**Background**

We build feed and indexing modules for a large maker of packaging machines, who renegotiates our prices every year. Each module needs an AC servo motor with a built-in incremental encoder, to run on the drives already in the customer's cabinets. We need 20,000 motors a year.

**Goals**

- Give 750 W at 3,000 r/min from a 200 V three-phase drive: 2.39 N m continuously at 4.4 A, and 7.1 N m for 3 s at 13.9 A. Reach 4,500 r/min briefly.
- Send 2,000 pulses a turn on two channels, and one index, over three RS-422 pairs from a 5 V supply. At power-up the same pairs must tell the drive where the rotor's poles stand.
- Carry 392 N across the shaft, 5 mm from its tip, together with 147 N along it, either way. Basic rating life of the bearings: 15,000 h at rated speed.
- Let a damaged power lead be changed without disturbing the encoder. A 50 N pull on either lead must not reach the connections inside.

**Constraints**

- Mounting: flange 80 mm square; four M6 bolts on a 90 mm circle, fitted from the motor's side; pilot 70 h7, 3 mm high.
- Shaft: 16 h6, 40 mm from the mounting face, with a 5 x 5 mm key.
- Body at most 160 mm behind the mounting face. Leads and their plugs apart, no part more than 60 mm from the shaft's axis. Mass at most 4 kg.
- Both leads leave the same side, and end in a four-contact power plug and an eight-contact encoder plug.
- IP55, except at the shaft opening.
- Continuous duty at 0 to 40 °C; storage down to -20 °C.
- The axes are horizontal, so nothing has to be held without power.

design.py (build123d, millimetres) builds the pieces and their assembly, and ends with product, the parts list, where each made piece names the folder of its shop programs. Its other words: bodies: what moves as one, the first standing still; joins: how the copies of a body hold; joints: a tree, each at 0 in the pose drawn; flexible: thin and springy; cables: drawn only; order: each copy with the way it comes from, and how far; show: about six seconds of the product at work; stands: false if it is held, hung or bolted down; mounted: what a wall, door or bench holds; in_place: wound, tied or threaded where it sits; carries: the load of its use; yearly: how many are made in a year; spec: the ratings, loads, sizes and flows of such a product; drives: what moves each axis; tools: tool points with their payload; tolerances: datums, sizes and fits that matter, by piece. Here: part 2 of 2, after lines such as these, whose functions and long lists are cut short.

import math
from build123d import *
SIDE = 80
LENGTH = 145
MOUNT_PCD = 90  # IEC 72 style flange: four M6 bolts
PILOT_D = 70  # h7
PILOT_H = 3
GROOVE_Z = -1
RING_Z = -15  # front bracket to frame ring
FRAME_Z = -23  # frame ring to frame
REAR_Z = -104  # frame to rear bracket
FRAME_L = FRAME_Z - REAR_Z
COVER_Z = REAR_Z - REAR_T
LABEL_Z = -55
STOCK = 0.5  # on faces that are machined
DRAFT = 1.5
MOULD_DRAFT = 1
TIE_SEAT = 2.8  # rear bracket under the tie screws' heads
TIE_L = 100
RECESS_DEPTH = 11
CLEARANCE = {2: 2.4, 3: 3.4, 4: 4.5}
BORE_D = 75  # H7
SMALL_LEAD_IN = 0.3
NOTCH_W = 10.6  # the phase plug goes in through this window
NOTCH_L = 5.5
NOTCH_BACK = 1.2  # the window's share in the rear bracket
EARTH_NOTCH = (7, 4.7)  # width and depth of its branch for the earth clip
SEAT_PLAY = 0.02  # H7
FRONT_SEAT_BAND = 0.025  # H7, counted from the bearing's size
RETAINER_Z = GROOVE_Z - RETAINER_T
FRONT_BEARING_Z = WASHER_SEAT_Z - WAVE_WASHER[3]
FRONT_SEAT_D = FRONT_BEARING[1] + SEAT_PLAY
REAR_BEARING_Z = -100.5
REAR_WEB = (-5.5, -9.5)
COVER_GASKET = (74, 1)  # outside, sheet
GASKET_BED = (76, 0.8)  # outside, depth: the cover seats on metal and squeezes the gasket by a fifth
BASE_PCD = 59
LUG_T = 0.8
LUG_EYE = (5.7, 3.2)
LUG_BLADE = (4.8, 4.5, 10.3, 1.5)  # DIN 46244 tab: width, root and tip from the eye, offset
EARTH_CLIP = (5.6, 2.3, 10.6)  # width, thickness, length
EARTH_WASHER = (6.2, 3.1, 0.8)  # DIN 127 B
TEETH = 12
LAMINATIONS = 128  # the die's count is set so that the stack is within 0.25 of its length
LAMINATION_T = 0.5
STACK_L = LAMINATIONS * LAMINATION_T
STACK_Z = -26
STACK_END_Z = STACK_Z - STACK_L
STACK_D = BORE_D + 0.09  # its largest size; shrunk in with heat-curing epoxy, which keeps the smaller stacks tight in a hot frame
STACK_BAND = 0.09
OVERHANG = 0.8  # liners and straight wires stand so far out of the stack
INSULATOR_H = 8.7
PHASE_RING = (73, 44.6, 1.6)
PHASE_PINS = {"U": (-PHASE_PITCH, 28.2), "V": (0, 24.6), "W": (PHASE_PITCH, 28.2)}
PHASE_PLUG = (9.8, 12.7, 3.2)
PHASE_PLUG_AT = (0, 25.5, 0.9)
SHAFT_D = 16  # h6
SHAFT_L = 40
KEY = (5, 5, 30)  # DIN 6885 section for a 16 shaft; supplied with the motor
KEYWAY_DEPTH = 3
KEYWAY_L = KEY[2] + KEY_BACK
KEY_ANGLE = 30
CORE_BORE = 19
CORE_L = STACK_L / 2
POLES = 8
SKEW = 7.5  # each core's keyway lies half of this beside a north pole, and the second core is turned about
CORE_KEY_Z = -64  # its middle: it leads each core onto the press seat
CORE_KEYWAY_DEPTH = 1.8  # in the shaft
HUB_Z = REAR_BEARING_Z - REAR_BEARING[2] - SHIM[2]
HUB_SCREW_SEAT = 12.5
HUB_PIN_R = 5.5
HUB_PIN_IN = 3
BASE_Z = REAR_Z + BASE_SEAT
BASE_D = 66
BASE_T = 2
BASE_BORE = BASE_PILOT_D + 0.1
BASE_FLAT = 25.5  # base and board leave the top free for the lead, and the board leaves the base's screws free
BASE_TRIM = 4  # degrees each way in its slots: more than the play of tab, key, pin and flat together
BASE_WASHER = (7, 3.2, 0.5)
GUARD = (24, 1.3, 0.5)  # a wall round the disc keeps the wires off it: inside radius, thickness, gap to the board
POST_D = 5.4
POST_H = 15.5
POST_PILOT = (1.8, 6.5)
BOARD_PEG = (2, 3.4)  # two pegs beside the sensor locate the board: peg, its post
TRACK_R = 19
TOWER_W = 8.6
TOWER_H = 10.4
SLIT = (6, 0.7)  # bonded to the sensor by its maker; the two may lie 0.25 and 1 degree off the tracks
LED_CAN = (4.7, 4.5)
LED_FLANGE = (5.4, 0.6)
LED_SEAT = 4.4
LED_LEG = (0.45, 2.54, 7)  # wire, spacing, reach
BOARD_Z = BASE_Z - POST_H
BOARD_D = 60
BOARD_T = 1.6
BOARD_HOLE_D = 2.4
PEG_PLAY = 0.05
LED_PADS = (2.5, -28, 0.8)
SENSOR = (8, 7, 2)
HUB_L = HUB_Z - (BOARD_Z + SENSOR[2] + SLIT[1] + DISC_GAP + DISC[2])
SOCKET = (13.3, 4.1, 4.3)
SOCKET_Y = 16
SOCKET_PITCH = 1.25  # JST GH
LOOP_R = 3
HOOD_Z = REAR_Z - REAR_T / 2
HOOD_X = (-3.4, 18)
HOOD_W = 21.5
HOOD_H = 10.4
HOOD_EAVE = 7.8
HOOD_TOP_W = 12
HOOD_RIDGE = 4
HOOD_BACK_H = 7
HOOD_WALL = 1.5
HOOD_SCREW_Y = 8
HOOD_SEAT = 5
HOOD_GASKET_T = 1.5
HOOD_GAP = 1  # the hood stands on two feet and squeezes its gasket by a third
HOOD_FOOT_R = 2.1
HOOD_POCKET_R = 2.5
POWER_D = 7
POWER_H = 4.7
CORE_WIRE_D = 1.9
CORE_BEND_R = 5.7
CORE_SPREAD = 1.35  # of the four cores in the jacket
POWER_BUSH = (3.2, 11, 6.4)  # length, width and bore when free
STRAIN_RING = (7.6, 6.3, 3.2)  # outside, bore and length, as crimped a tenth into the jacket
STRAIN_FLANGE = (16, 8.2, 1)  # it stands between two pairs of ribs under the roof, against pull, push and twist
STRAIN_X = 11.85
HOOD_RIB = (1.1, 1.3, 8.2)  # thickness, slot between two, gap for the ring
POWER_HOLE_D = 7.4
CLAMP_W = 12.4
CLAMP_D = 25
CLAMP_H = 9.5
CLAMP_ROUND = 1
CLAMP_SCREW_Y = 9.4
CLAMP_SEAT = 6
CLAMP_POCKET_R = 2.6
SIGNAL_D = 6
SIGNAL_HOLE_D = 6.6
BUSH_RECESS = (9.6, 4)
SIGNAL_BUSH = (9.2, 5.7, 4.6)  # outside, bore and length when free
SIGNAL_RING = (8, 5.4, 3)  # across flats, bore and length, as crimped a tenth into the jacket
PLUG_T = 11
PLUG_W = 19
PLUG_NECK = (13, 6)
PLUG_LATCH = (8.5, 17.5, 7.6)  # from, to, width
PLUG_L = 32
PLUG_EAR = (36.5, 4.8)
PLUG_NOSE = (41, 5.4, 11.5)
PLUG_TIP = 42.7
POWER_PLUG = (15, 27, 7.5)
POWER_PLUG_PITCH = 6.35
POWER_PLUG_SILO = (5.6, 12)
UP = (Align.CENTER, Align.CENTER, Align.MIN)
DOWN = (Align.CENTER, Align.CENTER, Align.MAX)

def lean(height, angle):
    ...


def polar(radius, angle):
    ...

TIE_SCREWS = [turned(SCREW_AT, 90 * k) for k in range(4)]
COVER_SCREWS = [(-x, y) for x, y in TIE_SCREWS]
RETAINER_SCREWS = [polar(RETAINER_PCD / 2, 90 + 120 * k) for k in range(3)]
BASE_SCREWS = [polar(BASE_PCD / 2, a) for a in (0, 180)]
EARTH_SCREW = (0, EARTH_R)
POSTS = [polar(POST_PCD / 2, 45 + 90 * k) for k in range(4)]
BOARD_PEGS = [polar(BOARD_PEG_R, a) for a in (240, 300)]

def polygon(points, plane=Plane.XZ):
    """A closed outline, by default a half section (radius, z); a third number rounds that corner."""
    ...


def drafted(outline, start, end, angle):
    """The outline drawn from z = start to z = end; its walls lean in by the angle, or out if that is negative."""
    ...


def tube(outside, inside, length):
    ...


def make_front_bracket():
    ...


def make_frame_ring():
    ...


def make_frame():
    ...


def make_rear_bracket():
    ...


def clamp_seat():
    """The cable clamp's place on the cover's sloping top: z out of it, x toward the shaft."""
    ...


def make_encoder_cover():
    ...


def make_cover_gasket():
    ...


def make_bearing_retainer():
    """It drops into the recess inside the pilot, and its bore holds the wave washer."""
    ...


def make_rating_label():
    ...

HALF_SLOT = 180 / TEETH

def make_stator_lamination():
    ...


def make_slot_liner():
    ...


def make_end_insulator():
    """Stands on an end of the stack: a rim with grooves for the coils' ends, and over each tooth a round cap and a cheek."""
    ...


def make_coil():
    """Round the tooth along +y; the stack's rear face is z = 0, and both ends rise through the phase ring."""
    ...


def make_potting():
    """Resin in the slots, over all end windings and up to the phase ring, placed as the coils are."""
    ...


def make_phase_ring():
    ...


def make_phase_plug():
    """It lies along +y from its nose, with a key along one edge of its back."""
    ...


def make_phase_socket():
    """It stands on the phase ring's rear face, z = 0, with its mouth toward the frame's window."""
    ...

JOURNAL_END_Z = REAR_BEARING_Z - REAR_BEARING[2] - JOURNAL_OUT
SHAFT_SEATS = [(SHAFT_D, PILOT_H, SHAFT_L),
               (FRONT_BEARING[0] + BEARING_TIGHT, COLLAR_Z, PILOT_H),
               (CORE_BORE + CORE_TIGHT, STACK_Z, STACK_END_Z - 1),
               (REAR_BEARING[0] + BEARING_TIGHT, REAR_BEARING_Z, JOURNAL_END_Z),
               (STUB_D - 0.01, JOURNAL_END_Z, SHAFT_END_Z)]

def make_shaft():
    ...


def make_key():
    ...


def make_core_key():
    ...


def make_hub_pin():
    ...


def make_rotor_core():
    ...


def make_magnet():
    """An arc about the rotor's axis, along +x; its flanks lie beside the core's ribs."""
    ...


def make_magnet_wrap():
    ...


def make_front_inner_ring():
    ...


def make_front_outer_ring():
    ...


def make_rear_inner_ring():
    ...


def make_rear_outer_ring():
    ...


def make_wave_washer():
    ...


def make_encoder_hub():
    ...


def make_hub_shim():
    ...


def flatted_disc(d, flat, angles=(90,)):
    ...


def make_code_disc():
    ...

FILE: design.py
def make_encoder_base():
    """Plate with two slots, a wall round the disc, four posts and two pegs for the board, and a tower for the LED."""
    (pilot, deep), (guard_r, wall, gap), (peg, peg_post) = POST_PILOT, GUARD, BOARD_PEG
    slope = lean(POST_H, 0.6 * MOULD_DRAFT)
    with BuildPart() as base:
        extrude(flatted_disc(BASE_D, BASE_FLAT + 0.5), amount=BASE_T, taper=MOULD_DRAFT)
        revolve(polygon([(guard_r - slope, 0), (guard_r + wall + slope, 0), (guard_r + wall, POST_H - gap), (guard_r, POST_H - gap)]), Axis.Z)
        with Locations(*POSTS):
            Cone(POST_D / 2 + slope, POST_D / 2, POST_H, align=UP)
            Cone(1.5, 1.3, POST_H - deep - 1.5, align=UP, mode=Mode.SUBTRACT)
            with Locations((0, 0, POST_H)):
                Cone(pilot / 2 - 0.06, pilot / 2, deep, align=DOWN, mode=Mode.SUBTRACT)
        with Locations(*BOARD_PEGS):
            Cone(peg_post / 2 + slope, peg_post / 2, POST_H - gap / 2, align=UP)
            Cylinder(peg / 2, POST_H + BOARD_T + SMALL_LEAD_IN, align=UP)
        chamfer(base.faces().filter_by(Plane.XY).group_by(Axis.Z)[-1].edges(), SMALL_LEAD_IN)
        with BuildSketch():
            with Locations((0, TOWER_W / 2 - TRACK_R)):
                RectangleRounded(TOWER_W, guard_r + wall - TRACK_R + TOWER_W / 2 - 0.4, 1.5, align=(Align.CENTER, Align.MAX))
        extrude(amount=TOWER_H, taper=MOULD_DRAFT)
        Cylinder(BASE_BORE / 2, BASE_T, align=UP, mode=Mode.SUBTRACT)
        with BuildSketch():
            with PolarLocations(0, 2):
                SlotArc(Edge.make_circle(BASE_PCD / 2, start_angle=-BASE_TRIM, end_angle=BASE_TRIM), CLEARANCE[3])
        extrude(amount=BASE_T, mode=Mode.SUBTRACT)
        with Locations((0, -TRACK_R)):
            Cone(LED_FLANGE[0] / 2 + 0.2, LED_FLANGE[0] / 2 + 0.1, LED_SEAT, align=UP, mode=Mode.SUBTRACT)
            Cone(LED_CAN[0] / 2 + 0.2, LED_CAN[0] / 2 + 0.1, TOWER_H, align=UP, mode=Mode.SUBTRACT)
        with BuildSketch():  # the LED's legs leave through this slot
            with Locations((0, -TRACK_R - BASE_D / 4)):
                Rectangle(LED_LEG[1] + 1.6, BASE_D / 2)
        extrude(amount=LED_SEAT - LED_FLANGE[1], taper=MOULD_DRAFT, mode=Mode.SUBTRACT)
    return base.part


def make_led():
    """Metal can with a lens; the flange's top is z = 0, and the legs are bent toward -y."""
    (d, high), (rim, thick), (wire, spacing, reach) = LED_CAN, LED_FLANGE, LED_LEG
    with BuildPart() as led:
        revolve(polygon([(0, -thick), (rim / 2, -thick), (rim / 2, 0), (d / 2, 0), (d / 2, high), (0, high)]), Axis.Z)
        with Locations((0, 0, high - 0.9)):
            Sphere(2.1)
        for x in (spacing / 2, -spacing / 2):
            with BuildLine() as leg:
                FilletPolyline((x, 0, -thick), (x, 0, -thick - 1.2), (x, -reach, -thick - 1.2), radius=0.6)
            with BuildSketch(Plane((x, 0, -thick))):
                Circle(wire / 2)
            sweep(path=leg.wire())
    return led.part


def block(x, y, z):
    with BuildPart() as part:
        Box(x, y, z, align=UP)
    return part.part


def make_base_washer():
    return tube(*BASE_WASHER)


def make_slit_plate():
    return block(SLIT[0], SLIT[0], SLIT[1])


def make_photodiode_array():
    return block(*SENSOR)


def make_encoder_board():
    with BuildPart() as board:
        with BuildSketch():
            add(flatted_disc(BOARD_D, BASE_FLAT, (0, 90, 180)))
            with Locations(*BOARD_PEGS):
                Circle((BOARD_PEG[0] + PEG_PLAY) / 2, mode=Mode.SUBTRACT)
            with Locations(*POSTS):
                Circle(BOARD_HOLE_D / 2, mode=Mode.SUBTRACT)
            with Locations(*[(s * LED_PADS[0], LED_PADS[1]) for s in (1, -1)]):
                Circle(LED_PADS[2] / 2, mode=Mode.SUBTRACT)
        extrude(amount=BOARD_T)
    return board.part


def make_board_socket():
    """Side entry, mouth toward +y, with a keyway in its roof."""
    w, deep, high = SOCKET
    with BuildPart() as socket:
        Box(w, deep, high, align=UP)
        with Locations((0, 0.8, 0.6)):
            Box(w - 1.8, deep, high - 1.4, align=UP, mode=Mode.SUBTRACT)
            Box(3, deep, high, align=UP, mode=Mode.SUBTRACT)
    return socket.part


def make_board_plug():
    w, deep, high = SOCKET
    with BuildPart() as plug:
        with Locations((0, 0.8 - deep / 2, 0.6)):
            Box(w - 1.8, deep + 1.6, high - 1.4, align=(Align.CENTER, Align.MIN, Align.MIN))
            Box(2.9, deep + 1.6, high - 0.6, align=(Align.CENTER, Align.MIN, Align.MIN))
    return plug.part


# ---------------------------------------------------------------- lead outlets

HOOD_BUSH_X = STRAIN_X + STRAIN_RING[2] / 2


def hood_plan(inset=0.0, back=HOOD_X[0], width=HOOD_W):
    with BuildSketch() as sketch:
        with Locations(((back + HOOD_X[1]) / 2, 0)):
            RectangleRounded(HOOD_X[1] - back - 2 * inset, width - 2 * inset, 0.8)
    return sketch.face()


def hood_corners(radius):
    """The two rear corners, out to the radius round their screws."""
    with BuildSketch() as sketch:
        with Locations(*[(radius - 5, s * (HOOD_SCREW_Y - radius + 5)) for s in (1, -1)]):
            RectangleRounded(10, 10, radius)
    return sketch.sketch


def hood_shape(inset, back, width):
    """A box under a roof that falls to both sides and to the back."""
    top, eave, half = HOOD_H - inset, HOOD_EAVE - inset, HOOD_W / 2
    with BuildPart() as shape:
        extrude(hood_plan(inset, back, width), amount=top, taper=MOULD_DRAFT)
        extrude(polygon([(-half, 0), (half, 0), (half, eave), (HOOD_TOP_W / 2, top), (-HOOD_TOP_W / 2, top), (-half, eave)], Plane.YZ),
                amount=HOOD_W, both=True, mode=Mode.INTERSECT)
        extrude(polygon([(HOOD_X[0], HOOD_BACK_H - inset), (HOOD_RIDGE, top), (HOOD_X[0], top)]), amount=HOOD_W, both=True, mode=Mode.SUBTRACT)
    return shape.part


def hood_shell():
    """The power hood without its cable hole."""
    with BuildPart() as hood:
        add(hood_shape(0, HOOD_X[0], HOOD_W))
        add(hood_shape(HOOD_WALL, HOOD_POCKET_R, HOOD_W), mode=Mode.SUBTRACT)
        add(hood_shape(HOOD_WALL, HOOD_X[0], 2 * (HOOD_SCREW_Y - HOOD_POCKET_R)), mode=Mode.SUBTRACT)
        add(drafted(hood_corners(HOOD_POCKET_R), HOOD_SEAT, HOOD_H, -MOULD_DRAFT), mode=Mode.SUBTRACT)
        with BuildSketch():  # two feet, whose soles follow the rear bracket's draft
            add(hood_corners(HOOD_FOOT_R))
            add(hood_plan(), mode=Mode.INTERSECT)
        extrude(amount=-2 * HOOD_GAP)
        c, s = polar(1, DRAFT)
        split(bisect_by=Plane((REAR_Z + STOCK - HOOD_Z, 0, -HOOD_GAP), z_dir=(-s, 0, c)))
        with Locations(*[(0, y, HOOD_SEAT) for y in (HOOD_SCREW_Y, -HOOD_SCREW_Y)]):
            Cone(CLEARANCE[2] / 2, CLEARANCE[2] / 2 - 0.1, HOOD_SEAT + 2 * HOOD_GAP, align=DOWN, mode=Mode.SUBTRACT)
    return hood.part


def make_power_hood():
    """It drops over the lead: two pairs of ribs take the strain ring's flange, and press the bush against the front wall."""
    (rib, slot, gap), r = HOOD_RIB, POWER_HOLE_D / 2
    with BuildPart(mode=Mode.PRIVATE) as ribs:
        with BuildSketch(mode=Mode.PRIVATE) as plan:
            with Locations((STRAIN_X, 0)):
                with GridLocations(slot + rib, gap + HOOD_W / 2, 2, 2):
                    Rectangle(rib, HOOD_W / 2)
        add(drafted(plan.sketch, 0, HOOD_H, -MOULD_DRAFT / 2))
        add(hood_shape(HOOD_WALL / 2, HOOD_POCKET_R, HOOD_W), mode=Mode.INTERSECT)
    with BuildPart() as hood:
        add(hood_shell())
        add(ribs.part)
        with BuildSketch(Plane.YZ.offset(HOOD_X[1])):  # the hole is open to the rim
            with Locations((0, POWER_H)):
                Circle(r)
                Trapezoid(2 * (r + lean(POWER_H, MOULD_DRAFT)), POWER_H, 90 - MOULD_DRAFT, align=(Align.CENTER, Align.MAX))
        extrude(amount=-2 * HOOD_WALL, mode=Mode.SUBTRACT)
    return hood.part


def make_power_bush():
    """Drawn free, with its bore along z: the jacket stretches it, and the hood squeezes it by an eighth and presses it into the gasket."""
    length, width, bore = POWER_BUSH
    low, high = -0.1 - POWER_H, HOOD_H - HOOD_WALL + 0.2 - POWER_H
    with BuildPart() as bush:
        with BuildSketch():
            with Locations((0, (low + high) / 2)):
                RectangleRounded(width, high - low, 1)
            Circle(bore / 2, mode=Mode.SUBTRACT)
        extrude(amount=length)
    return bush.part


def make_strain_ring():
    (outside, bore, length), (width, high, thick) = STRAIN_RING, STRAIN_FLANGE
    with BuildPart() as ring:
        with BuildSketch() as flange:
            Rectangle(width, high)
            chamfer(flange.vertices(), 2.2)
        extrude(amount=thick / 2, both=True)
        Cylinder(outside / 2, length)
        Cylinder(bore / 2, length, mode=Mode.SUBTRACT)
    return ring.part


def make_hood_gasket():
    joint = REAR_Z - HOOD_Z
    with BuildPart() as gasket:
        with BuildSketch():
            add(hood_plan(0.1))
            with Locations((joint - NOTCH_BACK, 0)):
                RectangleRounded(NOTCH_BACK + NOTCH_L, NOTCH_W, 1, align=(Align.MIN, Align.CENTER), mode=Mode.SUBTRACT)
            with Locations((joint, 0)):
                RectangleRounded(2 * EARTH_NOTCH[1], EARTH_NOTCH[0], 1, mode=Mode.SUBTRACT)
            add(hood_corners(HOOD_FOOT_R + 0.2), mode=Mode.SUBTRACT)
        extrude(amount=HOOD_GASKET_T)
    return gasket.part


def hexagon(across):
    with BuildSketch() as sketch:
        RegularPolygon(across / 2, 6, major_radius=False, rotation=90)
    return sketch.face()


def make_cable_clamp():
    d, deep = BUSH_RECESS
    ledge = deep + SIGNAL_RING[2]
    with BuildPart() as clamp:
        with BuildSketch() as plan:
            Circle(CLAMP_D / 2)
            Rectangle(CLAMP_W, CLAMP_D, mode=Mode.INTERSECT)
            fillet([v for v in plan.vertices() if abs(v.X) > 1], 1.5)
        extrude(amount=CLAMP_H, taper=MOULD_DRAFT)
        Cone(d / 2, d / 2 - lean(deep, MOULD_DRAFT), deep, align=UP, mode=Mode.SUBTRACT)
        add(drafted(hexagon(SIGNAL_RING[0] + 0.1), ledge, deep, -MOULD_DRAFT / 2), mode=Mode.SUBTRACT)  # holds the signal ring against pull and twist
        with Locations((0, 0, ledge)):
            Cone(SIGNAL_HOLE_D / 2, SIGNAL_HOLE_D / 2 + lean(CLAMP_H - ledge, MOULD_DRAFT), CLAMP_H - ledge, align=UP, mode=Mode.SUBTRACT)
        fillet(clamp.faces().sort_by(Axis.Z)[-1].edges(), CLAMP_ROUND)
        with BuildSketch(mode=Mode.PRIVATE) as pockets:
            with GridLocations(0, 2 * CLAMP_SCREW_Y + 5, 1, 2):
                SlotCenterToCenter(5, 2 * CLAMP_POCKET_R, rotation=90)
        add(drafted(pockets.sketch, CLAMP_SEAT, CLAMP_H, -MOULD_DRAFT), mode=Mode.SUBTRACT)
        with GridLocations(0, 2 * CLAMP_SCREW_Y, 1, 2):
            Cone(CLEARANCE[2] / 2, CLEARANCE[2] / 2 - 0.1, CLAMP_SEAT, align=UP, mode=Mode.SUBTRACT)
        with GridLocations(7, 12.6, 2, 2):  # cored out from below
            Cone(1.3, 1.1, CLAMP_SEAT - 1.2, align=UP, mode=Mode.SUBTRACT)
    return clamp.part


def make_signal_bush():
    """Drawn free: the jacket stretches it, and the clamp shortens it by an eighth, so that it seals."""
    return tube(*SIGNAL_BUSH)


def make_signal_ring():
    across, bore, length = SIGNAL_RING
    with BuildPart() as ring:
        extrude(hexagon(across), amount=length)
        Cylinder(bore / 2, length, align=UP, mode=Mode.SUBTRACT)
    return ring.part


def make_plug_shell():
    """The encoder plug's two snapped halves: x from the cable to the nose, z across the latches."""
    (neck, neck_l), (start, end, latch_w) = PLUG_NECK, PLUG_LATCH
    half = [(0, neck / 2), (neck_l, neck / 2), (start, neck / 2 + 1.2), (end - 2.5, neck / 2 + 1.2), (end, PLUG_W / 2), (PLUG_L, PLUG_W / 2)]
    with BuildPart() as shell:
        extrude(polygon(half + [(x, -z) for x, z in reversed(half)]), amount=PLUG_T / 2, both=True)
        chamfer(shell.edges().filter_by(Plane.XZ), 0.4)
        with Locations(*[((PLUG_L + PLUG_EAR[0]) / 2, 0, s * (PLUG_W / 2 - 1.25)) for s in (1, -1)]):
            Box(PLUG_EAR[0] - PLUG_L, PLUG_EAR[1], 2.5)
        with Locations(*[((start + end) / 2, 0, s * (neck / 2 + 2)) for s in (1, -1)]):  # windows for the latches
            Box(end - start, latch_w + 0.6, 4, mode=Mode.SUBTRACT)
        with Locations(*[(PLUG_L - 10, s * PLUG_T / 2, 0) for s in (1, -1)]):  # finger recesses
            Box(7, 0.6, PLUG_W - 5, mode=Mode.SUBTRACT)
        for s in (1, -1):  # the seam between the halves, with its snap tongue
            seam = [(end, 0.6), (22, 0.6), (22, -5), (27.5, -5), (27.5, 0.6), (30, 0.6), (30, 0), (PLUG_EAR[0], 0)]
            for a, b in [*zip(seam, seam[1:]), ((23.8, 5), (23.8, -3.5)), ((26, 5), (26, -3.5)), ((23.8, 0.6), (26, 0.6))]:
                with Locations(((a[0] + b[0]) / 2, (a[1] + b[1]) / 2, s * PLUG_W / 2)):
                    Box(abs(a[0] - b[0]) + 0.2, abs(a[1] - b[1]) + 0.2, 0.6, mode=Mode.SUBTRACT)
            with Locations((neck_l / 2, 0.6, s * neck / 2)):
                Box(neck_l, 0.2, 0.6, mode=Mode.SUBTRACT)
    return shell.part


def make_plug_latch():
    start, end, width = PLUG_LATCH
    low, high = PLUG_NECK[0] / 2, PLUG_W / 2
    with BuildPart() as latch:
        extrude(polygon([(start + 0.5, low), (start + 0.9, high, 0.6), (end - 2.6, high - 1, 0.6), (end - 1.4, low + 0.9), (end, low + 0.9), (end, low)]),
                amount=width / 2, both=True)
    return latch.part


def make_plug_shield():
    with BuildPart() as shield:
        with BuildSketch(Plane.YZ.offset(PLUG_L)):
            RectangleRounded(*PLUG_NOSE[1:], 1)
            RectangleRounded(PLUG_NOSE[1] - 0.8, PLUG_NOSE[2] - 0.8, 0.6, mode=Mode.SUBTRACT)
        extrude(amount=PLUG_NOSE[0] - PLUG_L)
    return shield.part


def make_plug_insert():
    with BuildPart() as insert:
        with BuildSketch(Plane.YZ.offset(PLUG_L)):
            RectangleRounded(PLUG_NOSE[1] - 0.8, PLUG_NOSE[2] - 0.8, 0.6)
        extrude(amount=PLUG_NOSE[0] - PLUG_L)
        with BuildSketch(Plane.YZ.offset(PLUG_NOSE[0])):
            RectangleRounded(*PLUG_NOSE[1:], 1)
        extrude(amount=PLUG_TIP - PLUG_NOSE[0])
        chamfer(insert.faces().sort_by(Axis.X)[-1].edges(), 0.4)
        with BuildSketch(Plane.YZ.offset(PLUG_TIP)):
            with GridLocations(2, 2, 2, 4):
                Rectangle(0.9, 0.9)
        extrude(amount=-5, mode=Mode.SUBTRACT)
    return insert.part


def make_power_plug():
    """Four contacts in a row, one silo keyed by a flat, and a latch on each side; x from the cores to the silos."""
    (length, width, thick), (d, silo) = POWER_PLUG, POWER_PLUG_SILO
    with BuildPart() as plug:
        Box(length, width, thick, align=(Align.MIN, Align.CENTER, Align.CENTER))
        with BuildSketch(Plane.YZ.offset(length)):
            with GridLocations(POWER_PLUG_PITCH, 0, 4, 1):
                Circle(d / 2)
                Circle(d / 2 - 0.9, mode=Mode.SUBTRACT)
            with Locations((1.5 * POWER_PLUG_PITCH, d / 2)):
                Rectangle(d, 0.8, mode=Mode.SUBTRACT)
        extrude(amount=silo)
        for s in (1, -1):
            latch = [(12, 0), (12, 1.2), (5, 1.8), (5, 3), (14, 2.4), (20, 2.4), (20, 3), (23, 1.6), (14, 1.2), (14, 0)]
            extrude(polygon([(x, s * (width / 2 + y)) for x, y in latch], Plane.XY), amount=2.5, both=True)
    return plug.part


def make_earth_lug():
    """An eye with a cranked tab along +y."""
    (eye, hole), (width, root, tip, crank) = LUG_EYE, LUG_BLADE
    under = [(0, 0), (root - 0.6, 0), (root + 0.3, crank), (tip, crank)]
    over = [(tip, crank + LUG_T), (root - 0.2, crank + LUG_T), (root - 1.1, LUG_T), (0, LUG_T)]
    with BuildPart() as lug:
        Cylinder(eye / 2, LUG_T, align=UP)
        extrude(polygon(under + over, Plane.YZ), amount=width / 2, both=True)
        Cylinder(hole / 2, LUG_T, align=UP, mode=Mode.SUBTRACT)
    return lug.part


def make_earth_clip():
    """It lies along +y from its mouth; the tab's underside is z = 0."""
    (width, thick, length), floor, grip = EARTH_CLIP, 0.3, LUG_BLADE[2] - LUG_BLADE[1] - 0.3
    with BuildPart() as clip:
        with Locations((0, 0, -floor)):
            Box(width, grip + 0.5, thick, align=(Align.CENTER, Align.MIN, Align.MIN))
            Box(thick + 0.5, length, thick, align=(Align.CENTER, Align.MIN, Align.MIN))
        Box(LUG_BLADE[0], grip, LUG_T, align=(Align.CENTER, Align.MIN, Align.MIN), mode=Mode.SUBTRACT)
        with Locations((0, 0, LUG_T)):
            Box(width - 1.2, grip, thick - LUG_T - 2 * floor, align=(Align.CENTER, Align.MIN, Align.MIN), mode=Mode.SUBTRACT)
    return clip.part


def make_earth_washer():
    return tube(*EARTH_WASHER)


# ---------------------------------------------------------------- screws


def shank(d, length):
    return [(0, -length), (0.38 * d, -length), (d / 2, 0.12 * d - length), (d / 2, 0)]


def pan_screw(d, length, head, high, pointed=False):
    body = [(0, -length), (0.2, -length), (d / 2, 0.8 * d - length), (d / 2, 0)] if pointed else shank(d, length)
    with BuildPart() as screw:
        revolve(polygon([*body, (head / 2, 0), (head / 2, 0.8 * high, 0.4 * high), (0.22 * head, high), (0, high)]), Axis.Z)
        for plane in (Plane.XZ, Plane.YZ):  # cross recess
            extrude(polygon([(-0.3 * head, high + 0.1), (-0.08 * head, 0.3 * high), (0.08 * head, 0.3 * high), (0.3 * head, high + 0.1)], plane),
                    amount=0.06 * head, both=True, mode=Mode.SUBTRACT)
    return screw.part


def cap_screw(d, length, head, key):
    with BuildPart() as screw:
        revolve(polygon([*shank(d, length), (head / 2, 0), (head / 2, 0.9 * d), (0.45 * head, d), (0, d)]), Axis.Z)
        with BuildSketch(Plane.XY.offset(d)):
            RegularPolygon(key / 2, 6, major_radius=False)
        extrude(amount=-0.55 * d, mode=Mode.SUBTRACT)
    return screw.part


def make_tie_screw():
    return cap_screw(4, TIE_L, 7, 3)


def make_hub_screw():
    return cap_screw(3, 10, 5.5, 2.5)


def make_retainer_screw():
    return pan_screw(3, 10, 5.6, 2.4)


def make_cover_screw():
    return pan_screw(3, 30, 5.6, 2.4)


def make_base_screw():
    return pan_screw(3, 8, 5.6, 2.4)


def make_earth_screw():
    return pan_screw(3, 6, 5.6, 2.4)


def make_outlet_screw():
    return pan_screw(2, 10, 4, 1.6)


def make_board_screw():
    return pan_screw(2.2, 6.5, 4.2, 1.83, pointed=True)


# ---------------------------------------------------------------- places

MOTOR = Location(Plane((0, 0, SIDE / 2), x_dir=(0, 1, 0), z_dir=(1, 0, 0)))  # it lies on a side, shaft along +x


def at(z, xy=(0, 0), turn=0):
    """A piece at a station, its z toward the shaft's tip."""
    return MOTOR * Pos(*xy, z) * Rot(0, 0, turn)


def back(z, xy=(0, 0), turn=0):
    """The same, turned about, so that its z points to the motor's back."""
    return MOTOR * Pos(*xy, z) * Rot(0, 180, 0) * Rot(0, 0, turn)


HOOD = Pos(HOOD_Z, 0, SIDE + HOOD_GAP)
POWER_BUSH_AT = HOOD * Location(Plane.YZ.offset(HOOD_BUSH_X)) * Pos(0, POWER_H)
STRAIN_RING_AT = POWER_BUSH_AT * Pos(0, 0, -STRAIN_RING[2] / 2)
CLAMP = back(COVER_Z) * Location(clamp_seat())
LUG = at(REAR_Z + REAR_WEB[0], EARTH_SCREW)
CLIP = LUG * Pos(0, LUG_BLADE[1] + 0.3, LUG_BLADE[3])
LED = back(BASE_Z - LED_SEAT, (0, -TRACK_R))
BOARD_SOCKET = back(BOARD_Z - BOARD_T, (0, SOCKET_Y))
PHASES = back(STACK_END_Z - INSULATOR_H)
PHASE_SOCKET_AT = PHASES * Pos(0, 0, PHASE_RING[2])
IN_KEYWAY = Rot(-90, 0, -90)
SIGNAL_PLUG = Location(Plane((-26, -68.5, 43), x_dir=(0.87, 0.49, 0.05), z_dir=(0.117, -0.303, 0.933)))
POWER_PLUG_AT = Pos(-162, 16, POWER_PLUG[2] / 2) * Rot(0, 0, 90)  # behind the cover

if __name__ == "__main__":
    lamination, liner, insulator, coil = make_stator_lamination(), make_slot_liner(), make_end_insulator(), make_coil()
    core, magnet, latch = make_rotor_core(), make_magnet(), make_plug_latch()
    tie_screw, retainer_screw, cover_screw = make_tie_screw(), make_retainer_screw(), make_cover_screw()
    base_screw, board_screw, outlet_screw = make_base_screw(), make_board_screw(), make_outlet_screw()
    base_washer = make_base_washer()
    rows = [at(STACK_Z - CORE_L, turn=-KEY_ANGLE - SKEW / 2), back(STACK_Z - CORE_L, turn=KEY_ANGLE - SKEW / 2)]
    assembly = Compound(children=[
        at(0) * make_front_bracket(),  # Front bracket-1
        at(RING_Z) * make_frame_ring(),  # Frame ring-1
        at(FRAME_Z) * make_frame(),  # Frame-1
        at(REAR_Z) * make_rear_bracket(),  # Rear bracket-1
        at(COVER_Z + (GASKET_BED[1] - COVER_GASKET[1]) / 2) * make_cover_gasket(),  # Cover gasket-1
        back(COVER_Z) * make_encoder_cover(),  # Encoder cover-1
        Pos(LABEL_Z, 0, SIDE) * make_rating_label(),  # Rating label-1
        *[back(REAR_Z - TIE_SEAT, xy) * tie_screw for xy in TIE_SCREWS],  # Tie screw
        *[back(RECESS_DEPTH - LENGTH, xy) * cover_screw for xy in COVER_SCREWS],  # Cover screw
        *[at(STACK_END_Z + k * LAMINATION_T) * lamination for k in range(LAMINATIONS)],  # Stator lamination
        *[at(STACK_END_Z - OVERHANG, turn=HALF_SLOT + 360 / TEETH * k) * liner for k in range(TEETH)],  # Slot liner
        at(STACK_Z) * insulator,  # End insulator-1
        back(STACK_END_Z) * insulator,  # End insulator-2
        *[back(STACK_END_Z, turn=360 / TEETH * k) * coil for k in range(TEETH)],  # Coil
        back(STACK_END_Z) * make_potting(),  # Potting-1
        PHASES * make_phase_ring(),  # Phase ring-1
        PHASE_SOCKET_AT * make_phase_socket(),  # Phase socket-1
        PHASE_SOCKET_AT * Pos(PHASE_PLUG_AT) * make_phase_plug(),  # Phase plug-1
        LUG * make_earth_lug(),  # Earth lug-1
        CLIP * make_earth_clip(),  # Earth clip-1
        LUG * Pos(0, 0, LUG_T) * make_earth_washer(),  # Earth washer-1
        LUG * Pos(0, 0, LUG_T + EARTH_WASHER[2]) * make_earth_screw(),  # Earth screw-1
        at(0, turn=-KEY_ANGLE) * make_shaft(),  # Shaft-1
        at(SHAFT_L - KEYWAY_L + KEY[0] / 2, turn=-KEY_ANGLE) * Pos(0, SHAFT_D / 2 - KEYWAY_DEPTH, 0) * IN_KEYWAY * make_key(),  # Key-1
        at(CORE_KEY_Z, turn=-KEY_ANGLE) * Pos(0, CORE_BORE / 2 - CORE_KEYWAY_DEPTH, 0) * IN_KEYWAY * make_core_key(),  # Core key-1
        back(JOURNAL_END_Z + HUB_PIN_IN, turn=KEY_ANGLE) * Pos(0, HUB_PIN_R) * make_hub_pin(),  # Hub pin-1
        *[row * core for row in rows],  # Rotor core
        *[row * Pos(0, 0, 0.1) * Rot(0, 0, 360 / POLES * k) * magnet for row in rows for k in range(POLES)],  # Magnet
        at(STACK_END_Z) * make_magnet_wrap(),  # Magnet wrap-1
        back(FRONT_BEARING_Z) * make_front_inner_ring(),  # Front inner ring-1
        back(FRONT_BEARING_Z) * make_front_outer_ring(),  # Front outer ring-1
        at(RETAINER_Z) * make_bearing_retainer(),  # Bearing retainer-1
        *[at(GROOVE_Z, xy) * retainer_screw for xy in RETAINER_SCREWS],  # Retainer screw
        back(REAR_BEARING_Z) * make_rear_inner_ring(),  # Rear inner ring-1
        back(REAR_BEARING_Z) * make_rear_outer_ring(),  # Rear outer ring-1
        at(FRONT_BEARING_Z) * make_wave_washer(),  # Wave washer-1
        at(HUB_Z) * make_hub_shim(),  # Hub shim-1
        back(HUB_Z, turn=KEY_ANGLE) * make_encoder_hub(),  # Encoder hub-1
        back(HUB_Z - HUB_SCREW_SEAT) * make_hub_screw(),  # Hub screw-1
        back(HUB_Z - HUB_L, turn=KEY_ANGLE) * make_code_disc(),  # Code disc-1
        back(BASE_Z) * make_encoder_base(),  # Encoder base-1
        *[back(BASE_Z - BASE_T, xy) * base_washer for xy in BASE_SCREWS],  # Base washer
        *[back(BASE_Z - BASE_T - BASE_WASHER[2], xy) * base_screw for xy in BASE_SCREWS],  # Base screw
        LED * make_led(),  # LED-1
        at(BOARD_Z + SENSOR[2], (0, -TRACK_R)) * make_slit_plate(),  # Slit plate-1
        back(BOARD_Z) * make_encoder_board(),  # Encoder board-1
        at(BOARD_Z, (0, -TRACK_R)) * make_photodiode_array(),  # Photodiode array-1
        BOARD_SOCKET * make_board_socket(),  # Board socket-1
        BOARD_SOCKET * make_board_plug(),  # Board plug-1
        *[back(BOARD_Z - BOARD_T, xy) * board_screw for xy in POSTS],  # Board screw
        Pos(HOOD_Z, 0, SIDE + (HOOD_GAP - HOOD_GASKET_T) / 2) * make_hood_gasket(),  # Hood gasket-1
        HOOD * make_power_hood(),  # Power hood-1
        POWER_BUSH_AT * make_power_bush(),  # Power bush-1
        STRAIN_RING_AT * make_strain_ring(),  # Strain ring-1
        CLAMP * make_cable_clamp(),  # Cable clamp-1
        CLAMP * Pos(0, 0, (BUSH_RECESS[1] - SIGNAL_BUSH[2]) / 2) * make_signal_bush(),  # Signal bush-1
        CLAMP * Pos(0, 0, BUSH_RECESS[1]) * make_signal_ring(),  # Signal ring-1
        *[HOOD * Pos(0, s * HOOD_SCREW_Y, HOOD_SEAT) * outlet_screw for s in (1, -1)],  # Outlet screw
        *[CLAMP * Pos(0, s * CLAMP_SCREW_Y, CLAMP_SEAT) * outlet_screw for s in (1, -1)],  # Outlet screw
        SIGNAL_PLUG * make_plug_shell(),  # Plug shell-1
        *[SIGNAL_PLUG * Rot(turn, 0, 0) * latch for turn in (0, 180)],  # Plug latch
        SIGNAL_PLUG * make_plug_shield(),  # Plug shield-1
        SIGNAL_PLUG * make_plug_insert(),  # Plug insert-1
        POWER_PLUG_AT * make_power_plug(),  # Power plug-1
    ])

# ---------------------------------------------------------------- product


def spot(place, *point):
    return (place * Pos(*point)).position


def cable(d, finish, points, start=None, end=None, between={}):
    """A lead of the standing body through points, smooth at each; start, end and between set its way at some of them."""
    points = [Vector(p) for p in points]
    chords = [(b - a).normalized() for a, b in zip(points, points[1:])]
    ways = [Vector(start) if start else chords[0], *[Vector(between.get(k + 1, a + b)) for k, (a, b) in enumerate(zip(chords, chords[1:]))], Vector(end) if end else chords[-1]]
    return {"d": d, "finish": finish, "through": [["stator", [round(v, 2) for v in p], [round(v, 3) for v in w.normalized()]] for p, w in zip(points, ways)]}


def names(piece, count, first=1):
    return [f"{piece}-{k}" for k in range(first, first + count)]


def made(folder, material, finish, **more):
    return {"folder": folder, "material": material, "finish": finish, **more}


def band(d, z, size):
    """The limits of a round face about z: its diameter as drawn, a station on it, and a grade or [under, over]."""
    return {"at": [d / 2, 0, z], "size": size}


def put(copies, way, travel):
    return {"put": [copies] if isinstance(copies, str) else copies, "from": list(way), "travel": travel}


FRONT, BACK, TOP, BOTTOM = (1, 0, 0), (-1, 0, 0), (0, 0, 1), (0, 0, -1)
KEY_UP = (0, *polar(1, 90 - KEY_ANGLE))
CLAMP_UP = tuple(round(v, 5) for v in spot(CLAMP, 0, 0, 1) - CLAMP.position)
STACK, LINERS, COILS, MAGNETS = names("Stator lamination", LAMINATIONS), names("Slot liner", TEETH), names("Coil", TEETH), names("Magnet", 2 * POLES)
LOCKED = {"Shaft-1": ["Hub screw-1"], "Front bracket-1": [*names("Tie screw", 4), *names("Retainer screw", 3)],
          "Rear bracket-1": [*names("Cover screw", 4), *names("Base screw", 2), *names("Outlet screw", 2)], "Encoder cover-1": names("Outlet screw", 2, 3)}
CAST = ("aluminium A380", "#a2a5a6 cast aluminium")
ENCODER_PLUG = "shielded latching encoder plug, 8 contacts, 2 mm pitch, 30 V 1 A"
ENCODER_SENSOR = "phased-array encoder chip with bonded reticle, 2000 lines at R19, six differential channels, comparators and LED control, 5 V, 125 C"
BOARD_CONNECTOR = "JST GH connector, 8 contacts, 1.25 mm pitch, side entry, 50 V 1 A"

POWER_LEAD = [STRAIN_RING_AT.position, spot(HOOD, HOOD_X[1] + 1, 0, POWER_H), (-75, -4, 86.7), (-61, -20, 91.5), (-48, -44, 97),
              (-39.5, -68, 96), (-36.5, -84, 83), (-39.5, -90, 61), (-52, -87, 38), (-73, -77, 20), (-98, -64, 8), (-119, -44, 4)]
SIGNAL_LEAD = [spot(CLAMP, 0, 0, -3.5), spot(CLAMP, 0, 0, CLAMP_H), (-120.5, -7, 103), (-124, -23, 108), (-127, -37, 103), (-135, -50, 87), (-156, -57, 68),
               (-179, -63, 52), (-198, -77, 37), (-201, -99, 26), (-184, -110, 22)]
SLEEVE = [SIGNAL_LEAD[-1], (-160, -109.5, 22), (-135, -106, 24), (-108, -101.5, 28), (-78, -93, 33)]

CORE_COLOURS = {"W": "#2a66b0 plastic", "earth": "#58a82c plastic", "V": "white plastic", "U": "#d8261e plastic"}
SIGNAL_COLOURS = ["red", "black", "blue", "white", "yellow", "grey", "green", "brown"]  # 5 V, 0 V and the pairs A, B, Z


def quarter_bend(start, way, then, radius):
    """Three points of a bend that leaves start along one way and ends along the other."""
    way, then = Vector(way), Vector(then)
    return [start + way * sine + then * (radius - cosine) for cosine, sine in (polar(radius, a) for a in (0, 45, 90))]


def inner_core(name):
    """From the phase plug or the earth clip, up through the window, and into the jacket's end in the strain ring"""
    if name == "earth":
        start = spot(CLIP, 0, EARTH_CLIP[2], EARTH_CLIP[1] / 2 - 0.3)
    else:
        start = spot(PHASE_SOCKET_AT * Pos(PHASE_PLUG_AT), PHASE_PINS[name][0], PHASE_PLUG[1], PHASE_PLUG[2] / 2)
    end = spot(STRAIN_RING_AT, *polar(CORE_SPREAD, {"U": 0, "earth": 90, "W": 180, "V": 270}[name]), 0)
    rise = Vector(0, end.Y - start.Y, end.Z - start.Z)
    way = rise.normalized()
    return cable(CORE_WIRE_D, CORE_COLOURS[name], [start, *quarter_bend(start + rise - way * CORE_BEND_R, way, FRONT, CORE_BEND_R), end], way, FRONT, {1: way, 3: FRONT})


def outer_core(k, name, points):
    """From the jacket's free end, along the corner relief under the cover, to the power plug."""
    contact = spot(POWER_PLUG_AT, 0, (1.5 - k) * POWER_PLUG_PITCH, 0)
    start = Vector(POWER_LEAD[-1]) + Vector(0.8, 0.6, 0) * (1.45 * (k - 1.5)) + Vector(0, 0, 1.4 * (k % 2 - 0.5))
    return cable(CORE_WIRE_D, CORE_COLOURS[name], [start, *points, contact], None, (0, 1, 0))


def led_wire(side):
    leg = spot(LED, side * LED_LEG[1] / 2, -LED_LEG[2], -LED_FLANGE[1] - 1.2)
    pad = spot(back(BOARD_Z), side * LED_PADS[0], LED_PADS[1], 0)
    return cable(0.7, "red plastic" if side > 0 else "black plastic", [*quarter_bend(leg, BOTTOM, BACK, 2.3), pad], BOTTOM, BACK, {2: BACK})


def signal_core(k, colour):
    """From the jacket's end over the disc's guard and the board's flat, in a loop behind the board that lets the cover come off, and into contact k + 1"""
    start = SIGNAL_LEAD[0] + Vector(1.2 * (k % 2 - 0.5), 0.55 * (k - 3.5), 0)
    contact = spot(BOARD_SOCKET, SOCKET_PITCH * (3.5 - k), SOCKET[1] / 2 + 2.4, SOCKET[2] / 2 - 0.1)
    inward = [contact + Vector(14, 1.4, 9.6), *quarter_bend(contact + Vector(LOOP_R - 0.2, 11.5, 7), BACK, BOTTOM, LOOP_R), contact + Vector(-0.2, 10, -18)]
    low = quarter_bend(inward[-1], BOTTOM, BACK, LOOP_R)[1:]
    low += [p + Vector(0, -0.6 * n, 0) for n, p in enumerate(quarter_bend(low[-1], BACK, TOP, LOOP_R)[1:], 1)]
    high = quarter_bend(contact + Vector(-2 * LOOP_R - 0.2, 0, 0), TOP, FRONT, LOOP_R + 0.1)
    high += quarter_bend(high[-1], FRONT, BOTTOM, LOOP_R + 0.1)[1:]
    return cable(0.9, f"{colour} plastic", [start, *inward, *low, *high], BOTTOM, BOTTOM, {2: BACK, 4: BOTTOM, 5: BOTTOM, 9: (0, -0.3, 1), 10: TOP})


# Rails, both from the drive in its cabinet, which also holds the fuses, the stop circuit and the contactor:
#   U, V, W   200 V three-phase, 4.4 A rated, 13.9 A for 3 s: power plug, 0.75 mm2 cores red, white and blue, phase plug, phase ring J1, 12 coils in star
#   earth     power plug, green core, clip, lug, lock washer and screw on the rear bracket; bare joint faces and screws carry it on to frame and cover
#   +5 V, 0 V 120 mA: encoder plug, encoder lead, board socket J1; the sensor sets the LED's current, 35 mA at most, from board pads D1 by two wires
#   A, B, Z   three RS-422 pairs in the encoder lead to the drive's encoder input; they carry U, V, W for 0.5 s after power-up
# There is no brake, fan or temperature sensor.
CABLES = [
    *[inner_core(name) for name in CORE_COLOURS],
    outer_core(0, "W", [(-128.5, -36.5, 2.4), (-136, -28.4, 1.2), (-147, -25.8, 1.2), (-160, -13, 1.4), (-170, 4, 3)]),
    outer_core(1, "V", [(-125.5, -35.5, 3.5), (-133, -28.2, 3.4), (-146.5, -26, 3.4), (-157, -13, 3.4), (-164, 3, 3.7)]),
    outer_core(2, "U", [(-122.5, -35.5, 4), (-130, -28, 5.6), (-146, -26.2, 5.6), (-154, -13, 5), (-158, 2, 4)]),
    outer_core(3, "earth", [(-119.5, -35.5, 4.5), (-127, -28, 7.8), (-145.5, -26.4, 7.8), (-151, -13, 6.4), (-152.4, 1, 4.2)]),
    *[signal_core(k, colour) for k, colour in enumerate(SIGNAL_COLOURS)],
    led_wire(1),
    led_wire(-1),
    cable(POWER_D, "black rubber", POWER_LEAD, FRONT, None, {1: FRONT}),
    cable(POWER_D + 0.8, "black rubber", [Vector(POWER_LEAD[-1]) + Vector(6.5, -6.2, 1.2), POWER_LEAD[-1]]),  # shrink sleeve on the jacket's end
    cable(SIGNAL_D, "black rubber", SIGNAL_LEAD, CLAMP_UP, (1, -0.15, -0.05)),
    cable(SIGNAL_D + 1.6, "dark grey rubber", SLEEVE, (1, -0.15, -0.05), (0.92, 0.34, 0.18)),
    cable(SIGNAL_D, "black rubber", [SLEEVE[-1], (-52, -81.5, 39), SIGNAL_PLUG.position], (0.92, 0.34, 0.18), spot(SIGNAL_PLUG, 1, 0, 0) - SIGNAL_PLUG.position),
]

product = {
    "name": "AC servo motor, 750 W, 80 mm flange",
    "yearly": 20000,
    "pieces": {
        "Front bracket": made("front_bracket", *CAST),
        "Frame ring": made("frame_ring", CAST[0], "#1c1e22 paint"),
        "Frame": made("frame", "aluminium 6063-T6", "#1c1e22 paint"),
        "Rear bracket": made("rear_bracket", *CAST),
        "Encoder cover": made("encoder_cover", *CAST),
        "Cover gasket": made("cover_gasket", "rubber NBR", "black rubber"),
        "Rating label": made("rating_label", "PET", "white plastic"),
        "Stator lamination": made("stator_lamination", "electrical steel M400-50A", "grey steel"),
        "Slot liner": made("slot_liner", "PET", "#e8e4d2 plastic"),
        "End insulator": made("end_insulator", "PBT-GF30 V0", "black plastic"),
        "Coil": made("coil", "copper", "copper", flexible=True),  # self-fluxing enamel; soft wire while it is wound, rigid once potted
        "Phase ring": made("phase_ring", "FR4", "green"),
        "Shaft": made("shaft", "steel C45", "bright steel"),
        "Rotor core": made("rotor_core", "sintered steel", "grey steel"),
        "Bearing retainer": made("bearing_retainer", *CAST),
        "Encoder hub": made("encoder_hub", "aluminium 6061-T6", "aluminium"),
        "Encoder base": made("encoder_base", "PBT-GF30", "black plastic"),
        "Encoder board": made("encoder_board", "FR4", "green"),
        "Power hood": made("power_hood", "PBT-GF30 V0", "#26282b plastic"),
        "Hood gasket": made("hood_gasket", "foam", "black foam"),  # closed-cell EPDM sponge
        "Power bush": made("power_bush", "rubber NBR", "black rubber"),
        "Cable clamp": made("cable_clamp", "PBT-GF30", "black plastic"),
        "Signal bush": made("signal_bush", "rubber NBR", "black rubber"),
        "Magnet": {"bought": "NdFeB arc magnet N48SH, R16.8 x R13.8 x 31.8, nickel plated", "material": "neodymium", "finish": "nickel", "grams": 7.3},
        "Potting": {"bought": "filled epoxy potting resin, class F", "material": "epoxy resin", "finish": "#8a5a2b plastic", "grams": 120},
        "Magnet wrap": {"bought": "glass-fibre banding tape with epoxy, class F", "material": "glass fibre and epoxy", "finish": "#c9b56a plastic", "grams": 3},
        "Front inner ring": {"bought": "BEARING 6204"},
        "Front outer ring": {"bought": "BEARING 6204"},
        "Rear inner ring": {"bought": "BEARING 6202"},
        "Rear outer ring": {"bought": "BEARING 6202"},
        "Wave washer": {"bought": "wave spring washer for bearing 6204, 46.6 x 39.2 x 0.6, 90 N", "material": "spring steel", "finish": "bright steel", "grams": 2.35, "flexible": True},
        "Hub shim": {"bought": "shim ring 15 x 21 x 0.5, steel, DIN 988", "material": "steel", "finish": "bright steel", "grams": 0.66},
        "Key": {"bought": "parallel key 5 x 5 x 30, one round end, JIS B1301, steel C45", "material": "steel C45", "finish": "blackened steel", "grams": 5.7},
        "Core key": {"bought": "parallel key 3 x 3 x 60, round ends, key steel DIN 6880", "material": "steel C45", "finish": "bright steel", "grams": 4.2},
        "Hub pin": {"bought": "hardened dowel pin 2 m6 x 6, steel, ISO 8734", "material": "hardened steel, 60 HRC", "finish": "ground steel", "grams": 0.15},
        "Code disc": {"bought": "chromium-on-glass code disc 46 x 12 x 1 with a flat, 2000 lines, index and three 8-pole tracks", "material": "glass", "finish": "clear", "grams": 3.9},
        "Slit plate": {"bought": ENCODER_SENSOR, "material": "glass", "finish": "clear", "grams": 0.1},
        "LED": {"bought": "point-source infrared LED 850 nm 50 mA, TO-18 can, lens collimates to 1.5 degrees", "material": "steel and glass", "finish": "nickel", "grams": 0.3},
        "Photodiode array": {"bought": ENCODER_SENSOR, "material": "silicon in clear epoxy", "finish": "#303a55 plastic", "grams": 0.2},
        "Board socket": {"bought": BOARD_CONNECTOR, "material": "PA6", "finish": "#e9e2cc plastic", "grams": 0.3},
        "Board plug": {"bought": BOARD_CONNECTOR, "material": "PBT", "finish": "white plastic", "grams": 0.2},
        "Plug shell": {"bought": ENCODER_PLUG, "material": "PBT", "finish": "#93a1a8 plastic", "grams": 5},
        "Plug latch": {"bought": ENCODER_PLUG, "material": "stainless steel", "finish": "bright steel", "grams": 0.4},
        "Plug shield": {"bought": ENCODER_PLUG, "material": "steel", "finish": "nickel", "grams": 0.9},
        "Plug insert": {"bought": ENCODER_PLUG, "material": "PBT", "finish": "black plastic", "grams": 1},
        "Power plug": {"bought": "latching power plug, 4 contacts in a row, 6.35 mm pitch, 600 V 15 A", "material": "PA6", "finish": "#ece6d6 plastic", "grams": 5},
        "Phase socket": {"bought": "keyed board header, 3 contacts, 3 mm pitch, side entry, 300 V 8 A, 15 A for 3 s, 125 C", "material": "PA46 and tinned brass", "finish": "black plastic", "grams": 0.6},
        "Phase plug": {"bought": "keyed crimp plug with friction lock, 3 contacts, 3 mm pitch, 300 V 8 A, 15 A for 3 s, 125 C", "material": "PA46 and tinned bronze", "finish": "#ece6d6 plastic", "grams": 0.7},
        "Earth lug": {"bought": "cranked screw-on tab 4.8 x 0.8 for M3, DIN 46244", "material": "brass, tinned", "finish": "tin", "grams": 0.4},
        "Earth clip": {"bought": "push-on crimp clip 4.8 x 0.8, 0.5-1 mm2, DIN 46247", "material": "brass, tinned", "finish": "tin", "grams": 0.5},
        "Earth washer": {"bought": "spring lock washer M3, DIN 127 B, 3.1 x 6.2 x 0.8", "material": "spring steel", "finish": "zinc steel", "grams": 0.14},
        "Strain ring": {"bought": "flanged crimp sleeve for a 7 mm cable, flange 16 x 8.2 x 1", "material": "brass", "finish": "nickel", "grams": 1},
        "Signal ring": {"bought": "crimp sleeve for a 6 mm cable, pressed to a hexagon of 8", "material": "brass", "finish": "nickel", "grams": 0.8},
        "Tie screw": {"bought": f"ISO4762 M4x{TIE_L}"},
        "Hub screw": {"bought": "ISO4762 M3x10"},
        "Retainer screw": {"bought": "ISO7045 M3x10"},
        "Cover screw": {"bought": "ISO7045 M3x30"},
        "Base screw": {"bought": "ISO7045 M3x8"},
        "Base washer": {"bought": "ISO7089 M3"},
        "Earth screw": {"bought": "ISO7045 M3x6"},
        "Outlet screw": {"bought": "ISO7045 M2x10"},
        "Board screw": {"bought": "TAPPING 2.2x6.5"},
    },
    "bodies": {
        "stator": ["Front bracket-1"],
        "rotor": ["Shaft-1", "Key-1", "Core key-1", "Hub pin-1", *names("Rotor core", 2), *MAGNETS, "Magnet wrap-1", "Front inner ring-1", "Rear inner ring-1",
                  "Hub shim-1", "Encoder hub-1", "Hub screw-1", "Code disc-1"],
    },
    "joints": [{"name": "shaft", "type": "hinge", "on": "stator", "moves": "rotor", "at": [0, 0, SIDE / 2], "axis": [1, 0, 0]}],
    "drives": [{"joint": "shaft", "by": ["Coil-1", "Magnet-1"], "rated": 2.39, "peak": 7.1, "speed": 3000 * 6, "brake": False}],
    "tools": [{"on": "Shaft-1", "at": [SHAFT_L - 5, 0, SIDE / 2], "payload_kg": 40}],
    "joins": [
        *[[a, b, "glue"] for a, b in zip(STACK, STACK[1:])],  # bonding varnish
        *[[lamination, "Frame-1", "press"] for lamination in STACK],  # with one-part epoxy, class F, cured at 120 C
        *[[liner, STACK[0], "glue"] for liner in LINERS],  # the resin bonds each liner to every lamination and to both its coils
        ["End insulator-1", STACK[-1], "glue"],
        ["End insulator-2", STACK[0], "glue"],
        *[[coil, LINERS[-k], "glue"] for k, coil in enumerate(COILS)],
        *[["Potting-1", liner, "glue"] for liner in LINERS],
        *[[coil, "Phase ring-1", "solder"] for coil in COILS],
        *[[core, "Shaft-1", "press"] for core in names("Rotor core", 2)],  # with retaining compound for 175 C
        *[[magnet, f"Rotor core-{k // POLES + 1}", "glue"] for k, magnet in enumerate(MAGNETS)],
        *[["Magnet wrap-1", magnet, "glue"] for magnet in MAGNETS],
        ["Front inner ring-1", "Shaft-1", "press"],
        ["Rear inner ring-1", "Shaft-1", "press"],
        ["Rear outer ring-1", "Rear bracket-1", "glue"],  # retaining compound
        *[[piece, "Shaft-1", "press"] for piece in ("Key-1", "Core key-1", "Hub pin-1")],
        ["Phase socket-1", "Phase ring-1", "solder"],
        ["Phase plug-1", "Phase socket-1", "press"],
        ["Earth clip-1", "Earth lug-1", "clamp"],
        *[[screw, thread, "glue"] for thread, screws in LOCKED.items() for screw in screws],  # removable thread locker
        ["Code disc-1", "Encoder hub-1", "glue"],
        ["LED-1", "Encoder base-1", "glue"],
        ["Photodiode array-1", "Encoder board-1", "solder"],
        ["Board socket-1", "Encoder board-1", "solder"],
        ["Rating label-1", "Frame-1", "glue"],
    ],
    "tolerances": {
        "Shaft": {"features": [band(d, (shoulder + end) / 2, size) for (d, shoulder, end), size in zip(SHAFT_SEATS, ("h6", "js5", "js5", "js5", "h6"))]},
        "Rotor core": {"features": [band(CORE_BORE, CORE_L / 2, "H7")]},
        "Frame": {"features": [band(BORE_D, -FRAME_L / 2, "H7")]},
        "Stator lamination": {"features": [band(STACK_D, LAMINATION_T / 2, [-STACK_BAND, 0])]},
        "Front bracket": {"features": [band(PILOT_D, PILOT_H / 2, "h7"), band(FRONT_SEAT_D, RING_Z / 2, [-SEAT_PLAY, round(FRONT_SEAT_BAND - SEAT_PLAY, 3)])]},
    },
    "cables": CABLES,
    "order": [
        {"group": "phase ring", "steps": [{"put": ["Phase ring-1"]}, put("Phase socket-1", BACK, 10)]},
        {"group": "stator", "steps": [
            {"put": STACK[:1]},
            *[put(lamination, FRONT, 5) for lamination in STACK[1:]],
            put(LINERS, FRONT, STACK_L + 5),
            put("End insulator-1", FRONT, 10),
            put("End insulator-2", BACK, 10),
            *[{"put": [coil], "in_place": "wound"} for coil in COILS],  # the needle lays both ends into their grooves
            put("@phase ring", BACK, 10),  # soldered and tested before the resin goes in
            {"put": ["Potting-1"], "in_place": "poured"}]},
        {"group": "rotor", "steps": [
            {"put": ["Shaft-1"]},
            put("Core key-1", KEY_UP, 10),
            put("Rotor core-1", BACK, 100),
            put("Rotor core-2", BACK, 70),
            put(MAGNETS[:POLES], FRONT, 70),
            put(MAGNETS[POLES:], BACK, 70),
            {"put": ["Magnet wrap-1"], "in_place": "wound"},
            put("Hub pin-1", BACK, 15),
            put(["Rear inner ring-1", "Rear outer ring-1"], BACK, 25),
            put(["Front inner ring-1", "Front outer ring-1"], FRONT, 60)]},
        {"group": "rear end", "steps": [
            {"put": ["Rear bracket-1"]},
            put("Earth lug-1", FRONT, 15),
            put("Earth washer-1", FRONT, 15),
            put("Earth screw-1", FRONT, 20)]},
        {"group": "light source", "steps": [{"put": ["Encoder base-1"]}, put("LED-1", FRONT, 15)]},
        {"group": "disc", "steps": [{"put": ["Encoder hub-1"]}, put("Code disc-1", BACK, 10)]},  # centred under a camera, on a spindle
        {"group": "board", "steps": [  # the plug is listed with its socket, but goes in just before the cover
            {"put": ["Encoder board-1"]}, put(["Photodiode array-1", "Slit plate-1"], FRONT, 10), put(["Board socket-1", "Board plug-1"], BACK, 10)]},
        {"group": "cover", "steps": [  # the encoder lead, with its ring crimped on, is threaded in before its contacts go into the board plug
            {"put": ["Encoder cover-1"]},
            put("Signal bush-1", CLAMP_UP, 10),
            put("Signal ring-1", CLAMP_UP, 10),
            put("Cable clamp-1", CLAMP_UP, 15),
            put(names("Outlet screw", 2, 3), CLAMP_UP, 15)]},
        {"put": ["Frame-1"]},
        put("@stator", BACK, 100),  # wet with epoxy, into the hot frame, tab in groove, up to the shoulder; then cured
        put("Frame ring-1", FRONT, 15),  # anaerobic flange sealant goes on both ends of the frame, outside the tab's groove
        put("Front bracket-1", FRONT, 20),  # and on this joint face, and under the retainer
        put("@rear end", BACK, 25),
        put(names("Tie screw", 4), BACK, TIE_L + 5),  # tightened on an arbor that lies on the mounting face and holds both bearing seats in line
        put("@rotor", FRONT, 130),  # on a guide, because the magnets pull sideways
        put("Wave washer-1", FRONT, 50),
        put("Bearing retainer-1", FRONT, 50),
        put(names("Retainer screw", 3), FRONT, 20),
        # the power lead comes made up, with plug, clip, ring and bush on it, and is changed the same way
        put("Hood gasket-1", TOP, 15),
        put("Phase plug-1", TOP, 20),
        put("Earth clip-1", TOP, 15),
        put("Power bush-1", TOP, 15),
        put("Strain ring-1", TOP, 15),
        put("Power hood-1", TOP, 15),
        put(names("Outlet screw", 2), TOP, 18),
        put("@light source", BACK, 15),
        put("Hub shim-1", BACK, 25),  # picked by the measured height from the inner ring to the posts
        put("@disc", BACK, 25),
        put("Hub screw-1", BACK, 20),  # the shaft is held by its keyway
        put("@board", BACK, 10),
        put(names("Board screw", 4), BACK, 15),
        # phasing: direct current from U to V holds the rotor, and the base is turned on its pilot until track U switches; then it is screwed down
        put(names("Base washer", 2), BACK, 25),
        put(names("Base screw", 2), BACK, 25),
        put("Cover gasket-1", BACK, 35),
        put("@cover", BACK, 35),
        put(names("Cover screw", 4), BACK, 45),
        put("Rating label-1", TOP, 15),
        put("Key-1", KEY_UP, 10),
        # both plugs are fitted to the ends of their leads
        put(["Plug shell-1", "Plug latch-1", "Plug latch-2", "Plug shield-1", "Plug insert-1"], TOP, 50),
        put("Power plug-1", TOP, 90),
    ],
    "show": [
        {"move": {"shaft": -90}, "seconds": 0.7},
        {"move": {"shaft": -180}, "seconds": 0.7},
        {"move": {"shaft": -270}, "seconds": 0.7},
        {"move": {"shaft": 0}, "seconds": 1.2},
        {"move": {"shaft": 1440}, "seconds": 3, "steady": True},
    ],
    "carries": [{"on": ["Shaft-1"], "newtons": 392}],
    "stands": False,  # in use it is bolted on by its flange
    "mounted": ["Front bracket-1"],
    "spec": {
        "grams": 3400, "volts": 200, "watts": 750, "ip": 55,  # the shaft's opening is not sealed, and is outside this rating
        "mates": [["Front bracket-1", f"PCD {MOUNT_PCD}"]],
        "loads": [{"on": "Shaft-1", "newtons": 392, "way": [0, 0, -1], "at": [SHAFT_L - 5, 0, SIDE / 2]},
                  {"on": "Shaft-1", "newtons": 147, "way": [-1, 0, 0], "at": [SHAFT_L, 0, SIDE / 2]},
                  {"joint": "shaft", "newton_metres": 7.1}],
    },
}
